We build oil-filled transformers with bolted-on radiators. Each radiator needs a DN80 butterfly valve at its top and bottom, so that we can take it off while the tank stays full.

1. Volume: 4,000 a year. Works cost: €60 each at most.
2. It fits between two flat steel flanges, 150 mm square with an 80 mm bore, that close to 30 mm apart. The pipes are clear for 30 mm behind each flange face.
3. Four M16 studs stand on a 150 mm circle, on the diagonals. Each has an oval collar that holds the valve to the tank when the radiator is off. The collar needs a round-ended pocket in the radiator side, 22 x 35 mm and 12 mm deep, its long axis square to the radius.
4. At most 40 mm above the flanges' top edge, and 4.5 kg.
5. Mineral oil from -20 to 100 °C, outdoors, for 30 years. Service pressure is under 1 bar, with full vacuum during filling. Type tests: 10 bar with the valve open, 8 bar across it when shut, from either side.
6. Open, it leaves at least 2,500 mm² clear, seen along the bore.
7. A quarter turn with an ordinary spanner, clockwise to shut, with a fixed stop within 3° of each end. Normal torque is under 15 N m. It must bear 40 N m to free a stuck disc, and 70 N m against either stop.
8. It locks open or shut, with less than 5° of movement away from the end. Nobody moves it without tools. Once it is unlocked, the fitter can see how it stands.
9. If the spindle weeps, a fresh seal can go in with the tank full.
10. The maker is a valve machining shop. Its drills reach 14 diameters deep at most, and one fitter assembles at a bench with hand tools.

# The design

**Three loads, three paths**

The brief gives me three separate loads. On a 75 mm seal, 8 bar pushes with 0.8 × π/4 × 75² = 3,500 N, from either side. Freeing a stuck disc takes 40 N m through the spindle into the disc. A fitter leaning on the spanner puts 70 N m into a stop. I want that last load to end before it reaches the disc.

**Keeping the seal clear of the spindle holes**

The simplest butterfly has a centred disc in a rubber-lined bore. Its spindle pierces the liner twice, right on the sealing line, and I don't want two such places under vacuum. So I set the disc behind the spindle, where its rubber ring can run round unbroken. The spindle holes end 6 mm behind the bore's middle plane, and the sealing band starts at 7.75 mm.

The disc turns on an axis ahead of its seal, so the seal sweeps a ball. The middle of the band lies 9 mm behind the axis at a radius of 37.4 mm, and atan(9/37.4) is 13.5°. A 14° cone therefore nearly touches that ball. I also put the spindle 1 mm beside the seat's axis, which draws the ring off the seat as it opens. The ring is squeezed 0.6 mm on 4.7 mm of rubber, or 13%, when shut. I estimate 0.16 mm on two short arcs when open.

The disc is 8 mm thick: two 1.5 mm lips and a 5 mm groove for the ring, which is vulcanised in so that oil can't creep behind it. Under 8 bar the disc bends across the spindle line with 0.8 × 2/3 × 37.5³ = 28 N m, only about 40 MPa through the screw holes. I choose C45, turned from bar and phosphated.

Two M4 screws, 50 mm apart, pull the disc onto a flat on the spindle. The disc can then be a plain turned plate, laid in from the front before the spindle comes down past it. The flat is 6.5 mm wide, so 40 N m pries each screw with 40,000/(2 × 3.27) = 6,100 N, or 700 MPa on 8.78 mm². Pressure from the radiator adds 200 MPa. Contact just inside the flat's edge could bring the total to some 960 MPa. Class 8.8 would stretch, so the screws are class 12.9, which yields at about 1,100. Their holes in the disc are blind and leave 1.3 mm of steel.

**Where the spanner's torque ends**

A stop for the disc in the bore would be cheap, but 70 N m would then put 10,700 N on each screw, or 1,220 MPa, and stretch them. I put the stops at the top of the spindle instead. A plate sits on the spindle's square, and its two lugs swing through 90° in a recess in the body. This lies outside the oil seals and needs no setting.

The spindle is 12 mm stainless 420. At 70 N m the 9 mm square bears 70,000/(0.208 × 9³) = 460 MPa in shear, too much for annealed steel, so it is hardened to 46 HRC (yield about 1,200 MPa) and ground. The 40 N m for the disc passes the 9.1 mm seal grooves at 270 MPa. Under 8 bar each screw hole sees 1,750 N on a lever of 14 to 19 mm, depending on where the spindle bears in the body. On a section modulus of 73 mm³ that is 340 to 450 MPa.

The stop plate is 6 mm tempered 42CrMo4. Its square bears about 570 MPa at the corners, more than mild steel would stand. It is laser-cut, which needs no die, and the square is broached true to the lugs.

**One open end, sealed twice**

A spindle hole drilled through the bottom would need a plug, which is one more place to leak. I keep it blind and drill it from the top, 125 mm deep. A 10 mm drill reaches that at 12.5 diameters; an 8 mm one would need 15.6. So the spindle's foot is 10 mm.

Two O-rings seal the spindle in the body. A collar above them is trapped under a copper ring and a brass gland, M18 x 1, and a third O-ring works inside the gland. That third ring and the copper ring can be renewed from above while the lower two hold the oil, or at worst let it weep.

**Locking without a lever**

A fixed lever with a padlock plate can be knocked, and leaves the spindle's top in the rain. A bolted cap does both jobs: a slot inside it grips the spindle's square, open or shut. A 2 mm slot across the spindle's head lies in line with the disc and shows how it stands. The cap is die-cast aluminium A380, because the slot, cored holes and collars then come out of one die. A 4 mm nitrile gasket lies under it, and the collars stop its squeeze at 20%.

**Body and faces**

The body is S355 steel, 150 x 150 x 30 mm and 3.3 kg. The mass limit allows that, so I needn't go to aluminium, in which the stops would dent more easily. Even S235 would yield at 225 MPa, and at 70 N m the stop plate's lugs press on the recess with about 270. Cast iron would be cheap, but only 1.6 mm of metal stands between the gland's counterbore and the face groove, and a pore there could leak. Sawn plate is sound, but the bore turns 1 kg of it into chips. At 4,000 a year a forging die with the bore pierced serves the cost aim better. Carbon steel with paint serves it too, against stainless.

Each face has a groove 6 mm deep with a moulded nitrile ring 7.8 mm high. The flanges close onto steel, so the squeeze is always 23%, however hard the nuts are pulled. Screws, O-rings, copper ring, circlip, washers and rivets are bought to standard sizes.

**Assembly**

Rivet the nameplate onto the painted body. Lay the disc into the cone from the front and press it home, so that the seat centres it. Fit the O-rings and copper ring on the spindle, lower it past the disc into the blind hole, and tighten the disc screws to 5 N m with thread locker. Then come the gland at 15 N m, the stop plate with the disc shut, the circlip, gasket, cap and face rings.

**Check against the brief**

1. Cost: not costed. The forged carbon steel body, the die-cast cap and the laser-cut plate serve it, but quotes for 4,000 a year must be set against the €60 before release.
2. Flanges: met. The steel faces are 30 mm apart, and the open disc stands 24 mm into the pipe, which is clear for 30.
3. Studs and pockets: met, with 21 mm holes on the 150 mm circle and pockets of 22 x 35 mm, 12 mm deep. Flanges drilled on a 160 mm circle won't fit.
4. Height and mass: met, at 30.2 mm above the edge of the 40 allowed, and about 3.8 kg of 4.5.
5. Oil, vacuum and pressure: to be tested. At 10 bar even the 6 mm wall beside the face groove bears only about 7 MPa. At 8 bar I estimate 900 MPa at the notch of the spindle's screw holes, against 1,200. Thirty years of set in the nitrile also needs proving: steady heat hardens it, and ozone cracks the cap gasket's open edge. Unless ageing tests clear it, the rubber must become hydrogenated nitrile. The paint's life outdoors isn't shown either, and needs a corrosion test.
6. Open area: met. Disc, spindle and screw heads leave 2,830 mm² of the 73.5 mm throat, and about 2,680 at the end of the lock's play, against 2,500.
7. Travel: met. A 9 mm spanner turns it clockwise to shut, and play on the square adds 0.7° at each end, against 3°. Normal torque is to be tested. So is 40 N m, because the disc screws have only 4.5 mm of thread. So is 70 N m: the lugs press on the recess walls with about 270 MPa, under the 315 or more at which forged S355 yields, but if one lug touches before the other, its wall bears up to 540 MPa and beds in. With solid steel behind them the walls should bear about 1.5 times the yield, or 470 MPa, before they give way. One lug alone would pass that, so the lugs and walls must be toleranced to touch together. A disc jammed short of its stop gets no help from the stops, and its screws stretch at about 58 N m.
8. Lock: to be tested. The slot allows 3.1°, the bolt holes 0.75° and the stop plate's play 0.7°, so the disc can move about 4.6° from its stop. If the recess walls bed in by 0.07 mm, 10 mm from the axis, the other 0.4° is gone, and a slot cast 0.05 mm too wide takes as much. So the slot must be made narrower than its 9.6 mm, and this play must be measured after the 70 N m test. The cap needs a spanner, and the head's slot shows the position.
9. Seal renewal: met for the gland's O-ring and the copper ring. The lower O-rings need the valve out.
10. Maker: met, at 12.5 drill diameters of the 14 allowed, and with hand tools.

design.py (build123d, millimetres) builds the pieces and their assembly, and ends with product, the parts list, where each made piece names the folder of its shop programs. Its other words: bodies: what moves as one, the first standing still; joins: how the copies of a body hold; joints: a tree, each at 0 in the pose drawn; after: joints that move first; holds_by: the pair that keeps a setting, or hand, or load; flexible: thin and springy; stops: copies that meet at the end of a range; order: each copy with the way it comes from, and how far; show: about six seconds of the product at work; stands: false if it is held, hung or bolted down; mounted: what a wall, door or bench holds; comes_out: pulls right out; part_of: the larger machine; yearly: how many are made in a year; spec: the ratings, loads, sizes and flows of such a product; tools: tool points with their payload.

FILE: design.py
"""DN80 butterfly valve for a transformer radiator: offset disc with a bonded seal, locking cap."""
from math import asin, cos, radians, sin, tan

from build123d import *


# Body; its origin is the middle of the bore
SIDE = 150
THICK = 30
CORNER_R = 1.5
EDGE_BREAK = 0.5
BORE = 80
STUD_CIRCLE = 150
STUD_HOLE = 21  # 1 under the pocket's width, which leaves no feather edge
POCKET_W, POCKET_L, POCKET_DEPTH, POCKET_BREAK = 22, 35, 12, 0.8
GROOVE_IN, GROOVE_OUT = 92, 115
GROOVE_DEPTH = 6  # alike in both faces
TOP = SIDE / 2
FACE = THICK / 2

# Seat: a cone that touches the ball which the seal sweeps, so that the squeeze is greatest when shut
STEP_D, STEP_Y, SEAT_Y = 78, 4.2, 5.5  # the bore ends in a bevelled step that leads the seal in
SEAT_ANGLE, THROAT_D, THROAT_Y = 14, 73.5, 11.5
OFFSET = 1  # the spindle stands beside the seat's axis, and so draws the seal off the seat as it opens

# Spindle, hardened and ground; heights are from the middle of the bore
JOURNAL_D = 12
FOOT_D, FOOT_TOP = 10, -36  # as thick as a drill that reaches its hole from the top
FOOT_END, FOOT_HOLE_END = -48, -50
PLAY = 0.05  # comes off the journal and the foot
LEAD = 0.5  # chamfer of the ends
CENTRE_PILOT, CENTRE_D, CENTRE_DEPTH = 1.6, 4.5, 4.5  # grinding centres
FLAT = FOOT_D / 2  # from the axis to the disc's seat; the foot passes the disc on its way in
FLAT_TOP = 37.5
HEAD_AF, HEAD_Z, HEAD_TOP = 9, 68.8, 102  # square for the stop plate and a 9 mm spanner
MARK_W, MARK_DEPTH = 2, 1  # slot in line with the disc, shows how it stands
STEM_RING_BORE, STEM_CORD = 9, 1.8
STEM_GROOVE_D, STEM_GROOVE_W, STEM_GROOVES = 9.1, 2.5, (46, 52, 63.5)  # two rings in the body, one in the gland
ENTRY_D, ENTRY_ANGLE = 12.8, 60  # cones that lead these rings in
THRUST_D, THRUST_T, THRUST_HOLE = 13.8, 2, 14  # collar between the body and the gland seal
THRUST_PLAY = 0.3  # half of it goes as the seal is crushed

# Gland: screwed tight onto a copper ring, DIN 7603 12 x 16 x 1.5
GLAND_D, GLAND_PITCH, GLAND_L, GLAND_BORE = 18, 1, 7.5, 12.15
GLAND_NOSE, GLAND_LEAD = 1, 0.7
NOTCH_W, NOTCH_DEPTH = 3, 2  # four notches for a pegged socket
SEAL_BORE, SEAL_D, SEAL_T = 12.2, 16, 1.5
BOX_D, BOX_DEPTH, BOX_TAP = GLAND_D - GLAND_PITCH, 16, 14.4
BOX_Z = TOP - BOX_DEPTH
THRUST_Z = BOX_Z - THRUST_T - THRUST_PLAY

# Stops: a plate on the square, whose two lugs swing in a recess of the body's top, outside all seals
TRAVEL = 90
HUB_D, STOP_T, STOP_PLAY, STOP_FILLET = 17.5, 6, 0.1, 0.5
LUG_REACH, LUG_W, LUG_R = 12.7, 5, 1.6
RECESS_D, RECESS_REACH, RECESS_DEPTH = 18.5, 13, 6.5
CLIP_GROOVE_D, CLIP_GROOVE_W, CLIP_T = 11.5, 1.1, 1  # DIN 471 12 x 1 keeps the plate on
CLIP_Z = HEAD_Z + STOP_T + STOP_PLAY

# Disc, with the seat ring vulcanised into its rim
DISC_D, DISC_BEVEL = 73.5, 0.7
DISC_T, BACK_D = 8, 71  # the rear lip swings clear of the throat
RIM_GROOVE_D, LIP = 66.5, 1.5
BAND_W, BAND_R, SQUEEZE = 2.5, 0.8, 0.6  # the sealing band is squeezed 13% when shut
SCREW_D, SCREW_L, SCREW_HOLE, SCREW_CORE = 4, 14, 4.3, 3.3
SCREW_SPAN = 50
SPOT_D, SPOT_Y = 7.5, -4.5  # the heads' seats on the spindle
SCREW_TAP, SCREW_DRILL = 5.6, 6.7  # blind, so that no oil passes
BAND_Y = FLAT + (DISC_T - BAND_W) / 2

# Face ring: a sealing bead between two ribs; a like one seals the rear face
RING_IN, RING_W = 90.8, 11.5  # as moulded; it is stretched onto the groove's inner wall
BEAD_W, BEAD_H = 6, 7.8  # squeezed 23% when the flange meets the steel face
RIB_W, RIB_H = 3, 4.6
VALLEY_R = 0.5

# Cap and gasket
CAP_D, CAP_H = 27, 27
CAP_CROWN_R, CAP_ROOT_R = 2.5, 1.5
FLANGE_W, FLANGE_T, EAR_R = 29, 5, 7.5
DRAFT = 1.5
CAP_WALL, CAP_INNER_R, CORE_DRAFT = 2.5, 0.8, 2
SOCKET_AF, SOCKET_LEAD, SOCKET_Z = 9.6, 1.2, 19.5  # a slot locks the square open or shut, either way round
GASKET_T, GASKET_SET = 4, 3.2  # free and squeezed
COLLAR_D, COLLAR_ROOT_R = 11, 0.5  # a collar under each ear seats on the body and stops the squeeze
GATE_W, GATE_H = 5, 1.5  # flat land at the back of the flange, where the gate is trimmed
GASKET_HOLE = 20.5
BOLT_D, BOLT_L, BOLT_HOLE, BOLT_CORE = 6, 20, 6.6, 5
BOLT_SPAN = 46
BOLT_TAP, BOLT_DRILL = 12, 15
WASHER_T = 1.6  # plain and spring washer alike
FLANK = asin((FLANGE_W - 2 * EAR_R) / BOLT_SPAN)  # slant of the flange's straight sides

# Nameplate
PLATE_W, PLATE_H, PLATE_T, PLATE_R = 26, 46, 0.8, 1
RIVET_D, RIVET_L, RIVET_HOLE, RIVET_DRILL = 2, 5, 2.3, 5.5
RIVET_GRID = (15, 35, 2, 2)

FRONT = Plane.XZ.offset(FACE)
REAR = Plane((0, FACE, 0), x_dir=(-1, 0, 0), z_dir=(0, 1, 0))
LEFT = Plane((-TOP, 0, 0), x_dir=(0, -1, 0), z_dir=(-1, 0, 0))
DECK = Plane((OFFSET, 0, TOP))
STUDS = PolarLocations(STUD_CIRCLE / 2, 4, 45).local_locations
BOLTS = GridLocations(BOLT_SPAN, 0, 2, 1).local_locations
SCREWS = GridLocations(0, SCREW_SPAN, 1, 2).local_locations
RIVETS = GridLocations(*RIVET_GRID).local_locations


def seat(y, squeeze=0):
    """The point (radius, y) of the seat, or of the free seal that it squeezes."""
    return THROAT_D / 2 + (THROAT_Y - y) * tan(radians(SEAT_ANGLE)) + squeeze, y


BORE_LINE = [(BORE / 2, -FACE), (STEP_D / 2, STEP_Y), seat(SEAT_Y), seat(THROAT_Y), (THROAT_D / 2, FACE)]


def make_body():
    with BuildPart() as body:
        with BuildSketch(Plane.XZ):
            RectangleRounded(SIDE, SIDE, CORNER_R)
        extrude(amount=FACE, both=True)
        with BuildSketch():
            Polygon((0, -FACE), *BORE_LINE, (0, FACE), align=None)
        revolve(axis=Axis.Y, mode=Mode.SUBTRACT)
        chamfer(body.faces().filter_by(Axis.Y).edges(), EDGE_BREAK)
        for face in (FRONT, REAR):
            with BuildSketch(face):
                Circle(GROOVE_OUT / 2)
                Circle(GROOVE_IN / 2, mode=Mode.SUBTRACT)
            extrude(amount=-GROOVE_DEPTH, mode=Mode.SUBTRACT)
        with BuildSketch(FRONT):
            with Locations(STUDS):
                SlotOverall(POCKET_L, POCKET_W, rotation=90)
        extrude(amount=-POCKET_DEPTH, mode=Mode.SUBTRACT)
        chamfer(body.edges(Select.LAST).group_by(Axis.Y)[0], POCKET_BREAK)
        with Locations(FRONT), Locations(STUDS):
            Hole(STUD_HOLE / 2)
        with BuildSketch(DECK) as recess:  # the quarter turn of each lug
            with PolarLocations(0, 2, -TRAVEL / 2), Locations((-LUG_W / 2, -LUG_W / 2)):
                Rectangle(RECESS_D, RECESS_D, align=Align.MIN)
            Circle(RECESS_REACH, mode=Mode.INTERSECT)
            fillet(recess.vertices().sort_by_distance((0, 0))[-4:], LUG_R)
            Circle(RECESS_D / 2)
        extrude(amount=-RECESS_DEPTH, mode=Mode.SUBTRACT)
        with Locations(DECK):
            Hole(GLAND_D / 2, BOX_TAP)
            CounterBoreHole(THRUST_HOLE / 2, BOX_D / 2, BOX_DEPTH, TOP - THRUST_Z)
            with Locations((0, 0, THRUST_Z - TOP)):
                CounterSinkHole(JOURNAL_D / 2, ENTRY_D / 2, THRUST_Z, ENTRY_ANGLE)
            Hole(FOOT_D / 2, TOP - FOOT_HOLE_END)
        with Locations(Pos(Z=TOP)), Locations(BOLTS):
            CounterBoreHole(BOLT_CORE / 2, BOLT_D / 2, BOLT_TAP, BOLT_DRILL)
        with Locations(LEFT), Locations(RIVETS):
            Hole(RIVET_D / 2, RIVET_DRILL)
    return body.part


def make_spindle():
    foot, journal = (FOOT_D - PLAY) / 2, (JOURNAL_D - PLAY) / 2
    with BuildPart() as spindle:
        with BuildSketch(Plane.XZ):
            Polygon((0, FOOT_END), (foot - LEAD, FOOT_END), (foot, FOOT_END + LEAD), (foot, FOOT_TOP), (journal, FOOT_TOP),
                    (journal, HEAD_TOP - LEAD), (journal - LEAD, HEAD_TOP), (0, HEAD_TOP), align=None)
            with Locations((0, THRUST_Z)):
                Rectangle(THRUST_D / 2, THRUST_T, align=Align.MIN)
            with Locations([(STEM_GROOVE_D / 2, z) for z in STEM_GROOVES]):
                Rectangle(journal, STEM_GROOVE_W, align=(Align.MIN, Align.CENTER), mode=Mode.SUBTRACT)
            with Locations((CLIP_GROOVE_D / 2, CLIP_Z)):
                Rectangle(journal, CLIP_GROOVE_W, align=Align.MIN, mode=Mode.SUBTRACT)
        revolve(axis=Axis.Z)
        with Locations(Plane.XY.offset(HEAD_TOP), -Plane.XY.offset(FOOT_END)):
            CounterSinkHole(CENTRE_PILOT / 2, CENTRE_D / 2, CENTRE_DEPTH, 60)
        with BuildSketch(Plane.YZ):  # flat for the disc, and the position slot
            with Locations((FLAT, FOOT_TOP)):
                Rectangle(journal, FLAT_TOP - FOOT_TOP, align=Align.MIN)
            with Locations((0, HEAD_TOP)):
                Rectangle(MARK_W, 2 * MARK_DEPTH)
        extrude(amount=JOURNAL_D, both=True, mode=Mode.SUBTRACT)
        with BuildSketch(Plane.XY.offset(HEAD_Z)):
            Circle(JOURNAL_D)
            Rectangle(HEAD_AF, HEAD_AF, mode=Mode.SUBTRACT)
        extrude(amount=HEAD_TOP - HEAD_Z, mode=Mode.SUBTRACT)
        with BuildSketch(Plane.XZ.offset(-SPOT_Y)):
            with Locations(SCREWS):
                Circle(SPOT_D / 2)
        extrude(amount=journal, mode=Mode.SUBTRACT)
        with Locations(Plane.XZ), Locations(SCREWS):
            Hole(SCREW_HOLE / 2)
    return spindle.part


def make_disc():
    with BuildPart() as disc:
        with BuildSketch(Plane.XZ) as section:
            Rectangle(DISC_D / 2, LIP, align=Align.MIN)
            chamfer(section.vertices().sort_by_distance((DISC_D / 2, 0))[0], DISC_BEVEL)
            Rectangle(RIM_GROOVE_D / 2, DISC_T, align=Align.MIN)
            with Locations((0, DISC_T - LIP)):
                Rectangle(BACK_D / 2, LIP, align=Align.MIN)
        revolve(axis=Axis.Z)
        with Locations(-Plane((OFFSET, 0, 0))), Locations(SCREWS):
            CounterBoreHole(SCREW_CORE / 2, SCREW_D / 2, SCREW_TAP, SCREW_DRILL)
    return disc.part


def make_seat_ring():
    band = [Vector(seat(y, SQUEEZE)) - (0, FLAT) for y in (BAND_Y, BAND_Y + BAND_W)]
    with BuildPart() as ring:
        with BuildSketch(Plane.XZ) as section:
            Polygon((RIM_GROOVE_D / 2, LIP), (DISC_D / 2, LIP), *band,
                    (BACK_D / 2, DISC_T - LIP), (RIM_GROOVE_D / 2, DISC_T - LIP), align=None)
            fillet(section.vertices().sort_by(Axis.X)[-2:], BAND_R)
        revolve(axis=Axis.Z)
    return ring.part


def make_gland():
    crest, nose = GLAND_D / 2, GLAND_D / 2 - GLAND_LEAD
    with BuildPart() as gland:
        with BuildSketch(Plane.XZ):
            Polygon((0, 0), (nose, 0), (nose, GLAND_NOSE), (crest, GLAND_NOSE + GLAND_LEAD),
                    (crest, GLAND_L - GLAND_LEAD), (nose, GLAND_L), (0, GLAND_L), align=None)
        revolve(axis=Axis.Z)
        with Locations(-Plane.XY):
            CounterSinkHole(GLAND_BORE / 2, ENTRY_D / 2, counter_sink_angle=ENTRY_ANGLE)
        with BuildSketch(Plane.XY.offset(GLAND_L)):
            with PolarLocations(crest, 4):
                Rectangle(crest, NOTCH_W)
        extrude(amount=-NOTCH_DEPTH, mode=Mode.SUBTRACT)
    return gland.part


def stop_outline():
    with BuildSketch(mode=Mode.PRIVATE) as outline:
        Circle(HUB_D / 2)
        RectangleRounded(2 * LUG_REACH, LUG_W, LUG_R)
        fillet(outline.vertices().sort_by_distance((0, 0))[:4], STOP_FILLET)
    return Rot(Z=-TRAVEL / 2) * outline.sketch


def make_stop_plate():
    with BuildPart() as plate:
        with BuildSketch():
            add(stop_outline())
            RectangleRounded(HEAD_AF + STOP_PLAY, HEAD_AF + STOP_PLAY, STOP_FILLET, mode=Mode.SUBTRACT)
        extrude(amount=STOP_T)
    return plate.part


def flange_outline():
    """Two ears, joined to the round middle by tangents."""
    with BuildSketch(mode=Mode.PRIVATE) as outline:
        Circle(FLANGE_W / 2)
        with Locations(BOLTS):
            Circle(EAR_R)
        normal = Vector(sin(FLANK), cos(FLANK))
        a, b = normal * FLANGE_W / 2, Vector(BOLT_SPAN / 2, 0) + normal * EAR_R
        with PolarLocations(0, 2):
            Polygon((a.X, -a.Y), (b.X, -b.Y), (b.X, b.Y), (a.X, a.Y), align=None)
    return outline.sketch


def cap_outside():
    with BuildPart() as cap:
        with BuildSketch(Plane.XZ) as section:
            crown = (CAP_D / 2 - (CAP_H - FLANGE_T) * tan(radians(DRAFT)), CAP_H)
            root = (CAP_D / 2, FLANGE_T)
            Polygon((0, 0), (BOLT_SPAN, 0), (BOLT_SPAN, FLANGE_T), root, crown, (0, CAP_H), align=None)
            fillet(section.vertices().sort_by_distance(crown)[0], CAP_CROWN_R)
            fillet(section.vertices().sort_by_distance(root)[0], CAP_ROOT_R)
        revolve(axis=Axis.Z)
        extrude(flange_outline(), CAP_H, taper=DRAFT, mode=Mode.INTERSECT)
        with Locations(Pos(Z=-GASKET_SET / 2)), Locations(BOLTS):
            Cone(COLLAR_D / 2 - GASKET_SET * tan(radians(CORE_DRAFT)), COLLAR_D / 2, GASKET_SET)
        sole = cap.faces().sort_by_distance((0, 0, 0))[0]
        fillet(sole.inner_wires().edges(), COLLAR_ROOT_R)
        with Locations((0, FLANGE_W / 2)):
            Box(GATE_W, GATE_H, GATE_H, align=(Align.CENTER, Align.MAX, Align.MIN))
    return cap.part


def make_cap():
    roof, mouth, cheek = CAP_H - CAP_WALL, CAP_D / 2 - CAP_WALL, SOCKET_AF / 2
    slope = tan(radians(CORE_DRAFT))
    with BuildPart() as room:
        Cone(mouth, mouth - roof * slope, roof, align=(Align.CENTER, Align.CENTER, Align.MIN))
        with BuildSketch(Plane.YZ):
            Polygon((cheek + SOCKET_LEAD, SOCKET_Z), (mouth, SOCKET_Z), (mouth, roof),
                    (cheek - (roof - SOCKET_Z - SOCKET_LEAD) * slope, roof), (cheek, SOCKET_Z + SOCKET_LEAD), align=None)
            mirror(about=Plane.YZ)
        extrude(amount=mouth, both=True, mode=Mode.SUBTRACT)
        fillet(room.edges().filter_by_position(Axis.Z, SOCKET_Z - 1, CAP_H), CAP_INNER_R)
    outside = cap_outside()
    with BuildPart() as cap:
        add(outside)
        add(room.part, mode=Mode.SUBTRACT)
        grip = FLANGE_T + GASKET_SET
        with Locations(Pos(Z=FLANGE_T - grip / 2)), Locations(BOLTS):
            Cone(BOLT_HOLE / 2 + grip * tan(radians(DRAFT)), BOLT_HOLE / 2, grip, mode=Mode.SUBTRACT)
    return cap.part


def make_cap_gasket():
    with BuildPart() as gasket:
        extrude(flange_outline(), GASKET_T)
        Hole(GASKET_HOLE / 2)
        with Locations(BOLTS):
            Hole(COLLAR_D / 2)
    return gasket.part


def make_face_ring():
    with BuildPart() as ring:
        with BuildSketch(Plane.XZ) as section:
            with Locations(((RING_IN + RING_W) / 2, 0)):
                Ellipse(BEAD_W / 2, BEAD_H / 2)
                with GridLocations(RING_W - RIB_W, 0, 2, 1):
                    Ellipse(RIB_W / 2, RIB_H / 2)
            fillet([v for v in section.vertices() if abs(v.Y) > VALLEY_R], VALLEY_R)
        revolve(axis=Axis.Z)
    return ring.part


def make_nameplate():
    with BuildPart() as plate:
        with BuildSketch():
            RectangleRounded(PLATE_W, PLATE_H, PLATE_R)
            with Locations(RIVETS):
                Circle(RIVET_HOLE / 2, mode=Mode.SUBTRACT)
        extrude(amount=PLATE_T)
    return plate.part


# Bought parts
def flat_ring(bore, outside, thickness):
    with BuildPart() as ring:
        with BuildSketch():
            Circle(outside / 2)
            Circle(bore / 2, mode=Mode.SUBTRACT)
        extrude(amount=thickness)
    return ring.part


def make_gland_seal():
    return flat_ring(SEAL_BORE, SEAL_D, SEAL_T)


def make_washer():
    return flat_ring(6.4, 12, WASHER_T)


def make_lock_washer():
    with BuildPart() as washer:
        with BuildSketch():
            Circle(5.9)
            Circle(3.4, mode=Mode.SUBTRACT)
        extrude(amount=WASHER_T)
        with Locations(Location((5.9, 0, WASHER_T / 2), (30, 0, 0))):  # the slanting split
            Box(5.9, 0.4, 4 * WASHER_T, mode=Mode.SUBTRACT)
    return washer.part


def make_o_ring(bore, cord):
    with BuildPart() as ring:
        Torus((bore + cord) / 2, cord / 2)
    return ring.part


def make_disc_screw():
    with BuildPart() as screw:
        with BuildSketch():
            Circle(3.5)
        extrude(amount=SCREW_D)
        chamfer(screw.edges().sort_by(Axis.Z)[-1], 0.4)
        with BuildSketch():
            Circle(SCREW_D / 2)
        extrude(amount=-SCREW_L)
        with BuildSketch(Plane.XY.offset(SCREW_D)):
            RegularPolygon(1.5, 6, major_radius=False)
        extrude(amount=-2.2, mode=Mode.SUBTRACT)
    return screw.part


def make_circlip():
    with BuildPart() as clip:
        with BuildSketch():
            with Locations((0, -0.35)):
                Circle(7.2)
            with Locations((0, 8)):  # the lugs
                Rectangle(10.1, 9)
                Rectangle(3.3, 9, mode=Mode.SUBTRACT)
            Circle(9.05, mode=Mode.INTERSECT)
            Circle(CLIP_GROOVE_D / 2, mode=Mode.SUBTRACT)
            with Locations((-3.35, 6.55), (3.35, 6.55)):
                Circle(0.85, mode=Mode.SUBTRACT)
        extrude(amount=CLIP_T)
    return clip.part


def make_cap_bolt():
    with BuildPart() as bolt:
        with BuildSketch():
            Circle(6)
        extrude(amount=4)
        chamfer(bolt.edges().sort_by(Axis.Z)[-1], 0.9)
        with BuildSketch():
            RegularPolygon(5, 6, major_radius=False)
        extrude(amount=4, mode=Mode.INTERSECT)
        with BuildSketch():
            Circle(BOLT_D / 2)
        extrude(amount=-BOLT_L)
    return bolt.part


def make_drive_rivet():
    with BuildPart() as rivet:
        with BuildSketch():
            Circle(RIVET_D / 2)
            for side in (-17, 17):  # a ridge stands up on both sides of each groove
                with PolarLocations(0.935, 3, start_angle=side - 90):
                    Circle(0.14)
            with PolarLocations(RIVET_D / 2, 3, start_angle=-90):
                Rectangle(0.4, 0.4, rotation=45, mode=Mode.SUBTRACT)
        extrude(amount=0.6 - RIVET_L)
        with Locations((0, 0, 0.3 - RIVET_L)):
            Cone(0.76, 0.98, 0.6)
        with BuildSketch(Plane.XZ):
            with BuildLine():
                TangentArc((0, 1.2), (1.75, 0), tangent=(1, 0))
                Polyline((1.75, 0), (0, 0), (0, 1.2))
            make_face()
        revolve(axis=Axis.Z)
    return rivet.part


CENTRE = Pos(0, 0, TOP)
STEM = CENTRE * Pos(X=OFFSET)
DISC = CENTRE * Pos(Y=FLAT) * Rot(X=-90)
CAP = CENTRE * Pos(Z=TOP + GASKET_SET)

if __name__ == "__main__":
    face_ring, stem_ring = make_face_ring(), make_o_ring(STEM_RING_BORE, STEM_CORD)
    screw, bolt, washer, rivet = make_disc_screw(), make_cap_bolt(), make_washer(), make_drive_rivet()
    lock_washer = make_lock_washer()
    assembly = Compound(children=[
        CENTRE * make_body(),  # Body-1
        STEM * make_spindle(),  # Spindle-1
        *[STEM * Pos(Z=z) * stem_ring for z in STEM_GROOVES],  # Spindle ring
        DISC * make_disc(),  # Disc-1
        DISC * make_seat_ring(),  # Seat ring-1
        *[STEM * Pos(Y=SPOT_Y) * Rot(X=90) * at * screw for at in SCREWS],  # Disc screw
        STEM * Pos(Z=BOX_Z) * make_gland_seal(),  # Gland seal-1
        STEM * Pos(Z=BOX_Z + SEAL_T) * make_gland(),  # Gland-1
        STEM * Pos(Z=HEAD_Z) * make_stop_plate(),  # Stop plate-1
        STEM * Pos(Z=CLIP_Z) * make_circlip(),  # Circlip-1
        CENTRE * Pos(Z=TOP) * make_cap_gasket(),  # Cap gasket-1
        CAP * make_cap(),  # Cap-1
        *[CAP * at * Pos(Z=FLANGE_T) * washer for at in BOLTS],  # Washer
        *[CAP * at * Pos(Z=FLANGE_T + WASHER_T) * lock_washer for at in BOLTS],  # Lock washer
        *[CAP * at * Pos(Z=FLANGE_T + 2 * WASHER_T) * bolt for at in BOLTS],  # Cap bolt
        *[CENTRE * face.offset(BEAD_H / 2 - GROOVE_DEPTH).location * face_ring for face in (FRONT, REAR)],  # Face ring
        CENTRE * LEFT.location * make_nameplate(),  # Nameplate-1
        *[CENTRE * LEFT.offset(PLATE_T).location * at * rivet for at in RIVETS],  # Drive rivet
    ])

UP, AHEAD, BEHIND, ASIDE = [0, 0, 1], [0, -1, 0], [0, 1, 0], [-1, 0, 0]
LIFT = 30  # the cap is clear of the spindle's head
UNDONE = {"left bolt": 360 * LIFT, "right bolt": 360 * LIFT}  # free after 9 turns, then lifted by hand
RIVET_COPIES = [f"Drive rivet-{n}" for n in (1, 2, 3, 4)]
PAINT = "#dadfdb paint"
NBR = {"material": "rubber NBR", "finish": "black rubber"}

product = {
    "name": "Transformer radiator butterfly valve DN80",
    "yearly": 4000,
    "part_of": "oil-filled transformer",
    "stands": False,
    "mounted": ["Body-1"],
    "pieces": {
        "Body": {"folder": "body", "material": "steel S355", "finish": PAINT,
                 "threads": [{"male": False, "d": GLAND_D, "pitch": GLAND_PITCH, "from": [OFFSET, 0, TOP - RECESS_DEPTH], "to": [OFFSET, 0, TOP - BOX_TAP]}]},
        "Spindle": {"folder": "spindle", "material": "stainless steel 420", "finish": "stainless steel"},
        "Disc": {"folder": "disc", "material": "steel C45", "finish": "#7f7470 phosphated steel"},
        "Gland": {"folder": "gland", "material": "brass C360", "finish": "brass",
                  "threads": [{"male": True, "d": GLAND_D, "pitch": GLAND_PITCH, "from": [0, 0, GLAND_L], "to": [0, 0, GLAND_NOSE]}]},
        "Stop plate": {"folder": "stop_plate", "material": "alloy steel 42CrMo4", "finish": "zinc steel"},
        "Cap": {"folder": "cap", "material": "aluminium A380", "finish": PAINT},
        "Cap gasket": {"folder": "cap_gasket", **NBR},
        "Seat ring": {"folder": "seat_ring", **NBR},
        "Face ring": {"folder": "face_ring", **NBR},
        "Nameplate": {"folder": "nameplate", "material": "aluminium 5052-H32", "finish": "aluminium"},
        "Spindle ring": {"bought": f"ORING {STEM_RING_BORE}x{STEM_CORD}", **NBR},
        "Gland seal": {"bought": "flat sealing ring DIN 7603 12 x 16 x 1.5, copper, for M12", "material": "copper", "finish": "copper", "grams": 1.12},
        "Circlip": {"bought": "shaft circlip DIN 471 12 x 1, groove 11.5 x 1.1", "material": "spring steel", "finish": "blackened spring steel", "grams": 0.496, "flexible": True},
        "Disc screw": {"bought": f"ISO4762 M{SCREW_D}x{SCREW_L} 12.9", "finish": "blackened steel"},
        "Cap bolt": {"bought": f"ISO4017 M{BOLT_D}x{BOLT_L}", "material": "stainless steel 304", "finish": "stainless steel"},
        "Washer": {"bought": f"ISO7089 M{BOLT_D}", "material": "stainless steel 304", "finish": "stainless steel"},
        "Lock washer": {"bought": "spring lock washer M6, DIN 127 B, 6.1 x 11.8 x 1.6", "material": "stainless spring steel 301", "finish": "stainless steel", "grams": 0.855},
        "Drive rivet": {"bought": "grooved pin 2 x 5, round head, steel, ISO 8746", "material": "mild steel", "finish": "zinc steel", "grams": 0.176},
    },
    "bodies": {
        "frame": ["Body-1"],
        "disc": ["Spindle-1", "Spindle ring-1", "Spindle ring-2", "Spindle ring-3", "Stop plate-1", "Circlip-1",
                 "Disc-1", "Seat ring-1", "Disc screw-1", "Disc screw-2"],
        "cap": ["Cap-1"],
        "left bolt": ["Cap bolt-1", "Lock washer-1", "Washer-1"],  # the washers lie loose on each bolt and come off with it
        "right bolt": ["Cap bolt-2", "Lock washer-2", "Washer-2"],
    },
    "joins": [
        *[[copy, "Body-1", "press"] for copy in RIVET_COPIES],
        *[[f"Face ring-{n}", "Body-1", "press"] for n in (1, 2)],  # held by its own stretch
        *[[f"Disc screw-{n}", "Disc-1", "glue"] for n in (1, 2)],  # screwed in with oil-proof thread locker and tightened to 5 N m
        ["Seat ring-1", "Disc-1", "overmould"],
        ["Circlip-1", "Spindle-1", "snap"],
    ],
    "joints": [
        *[{"name": name, "type": "screw", "on": "frame", "moves": name, "at": [at.position.X, 0, SIDE], "axis": UP,
           "pitch": BOLT_D - BOLT_CORE, "range": [0, UNDONE[name]], "comes_out": True} for name, at in zip(UNDONE, BOLTS)],
        {"name": "cap", "type": "slide", "on": "frame", "moves": "cap", "at": [0, 0, SIDE], "axis": UP,
         "range": [0, LIFT], "after": UNDONE, "comes_out": True, "holds_by": "hand"},
        {"name": "valve", "type": "hinge", "on": "frame", "moves": "disc", "at": [OFFSET, 0, TOP], "axis": UP,
         "range": [0, TRAVEL], "after": {**UNDONE, "cap": LIFT}, "holds_by": ["Cap-1", "Spindle-1"]},  # locked at both ends; between them only the seals' friction holds
    ],
    "stops": [{"joint": "valve", "at": at, "between": ["Stop plate-1", "Body-1"]} for at in (0, TRAVEL)],
    "order": [
        {"put": ["Body-1"]},
        {"put": ["Nameplate-1"], "from": ASIDE, "travel": 10},
        {"put": RIVET_COPIES, "from": ASIDE, "travel": 10},
        {"group": "disc", "steps": [{"put": ["Disc-1"]}, {"put": ["Seat ring-1"], "from": BEHIND, "travel": 15}]},  # the two leave the mould as one
        {"put": ["@disc"], "from": AHEAD, "travel": 40},
        {"group": "spindle", "steps": [{"put": ["Spindle-1"]},
                                       {"put": ["Spindle ring-1", "Spindle ring-2"], "from": [0, 0, -1], "travel": 110},
                                       {"put": ["Gland seal-1"], "from": UP, "travel": 45},
                                       {"put": ["Spindle ring-3"], "from": UP, "travel": 45}]},
        {"put": ["@spindle"], "from": UP, "travel": 130},
        {"put": ["Disc screw-1", "Disc screw-2"], "from": AHEAD, "travel": 30},
        *[{"put": [copy], "from": UP, "travel": 45} for copy in ("Gland-1", "Stop plate-1", "Circlip-1", "Cap gasket-1", "Cap-1")],
        {"put": ["Washer-1", "Washer-2"], "from": UP, "travel": 30},
        {"put": ["Lock washer-1", "Lock washer-2"], "from": UP, "travel": 30},
        {"put": ["Cap bolt-1", "Cap bolt-2"], "from": UP, "travel": 45},
        {"put": ["Face ring-1"], "from": AHEAD, "travel": 15},
        {"put": ["Face ring-2"], "from": BEHIND, "travel": 15},
    ],
    "show": [
        {"move": UNDONE, "seconds": 1},
        {"move": {"cap": LIFT}, "seconds": 0.7},
        {"move": {"valve": TRAVEL}, "seconds": 2.6},
        {"move": {"cap": 0}, "seconds": 0.7},
        {"move": dict.fromkeys(UNDONE, 0), "seconds": 1},
    ],
    "spec": {
        "size": [SIDE + 2, THICK + 2 * (BEAD_H - GROOVE_DEPTH), SIDE + GASKET_SET + CAP_H],
        "grams": 3800,
        "cooling": "ONAN",
        "mates": [["Body-1", f"PCD {STUD_CIRCLE}"], ["Body-1", "radiator seat", [0, -FACE, TOP], AHEAD]],
        "swap": {"pull": AHEAD, "grip": "Body-1", "live": False, "tools": True},  # radiator off, oil drained below the valve
        "flows": [{"of": "mineral oil", "bar": 8, "in": [0, FACE - 1, TOP], "out": [0, 1 - FACE, TOP],
                   "open": {"valve": TRAVEL}, "shut": {"valve": 0}, "bore": 60}],  # by area: two openings beside the disc, 2830 mm2 in all
        "loads": [{"in": "Body-1", "bar": 10},
                  {"joint": "valve", "newton_metres": 70},
                  {"on": "Disc-1", "newtons": 3500, "way": AHEAD, "at": [0, FLAT + DISC_T, TOP]},  # 8 bar from the tank
                  {"on": "Disc-1", "newtons": 3500, "way": BEHIND, "at": [0, FLAT, TOP]}],  # 8 bar from the radiator
    },
}
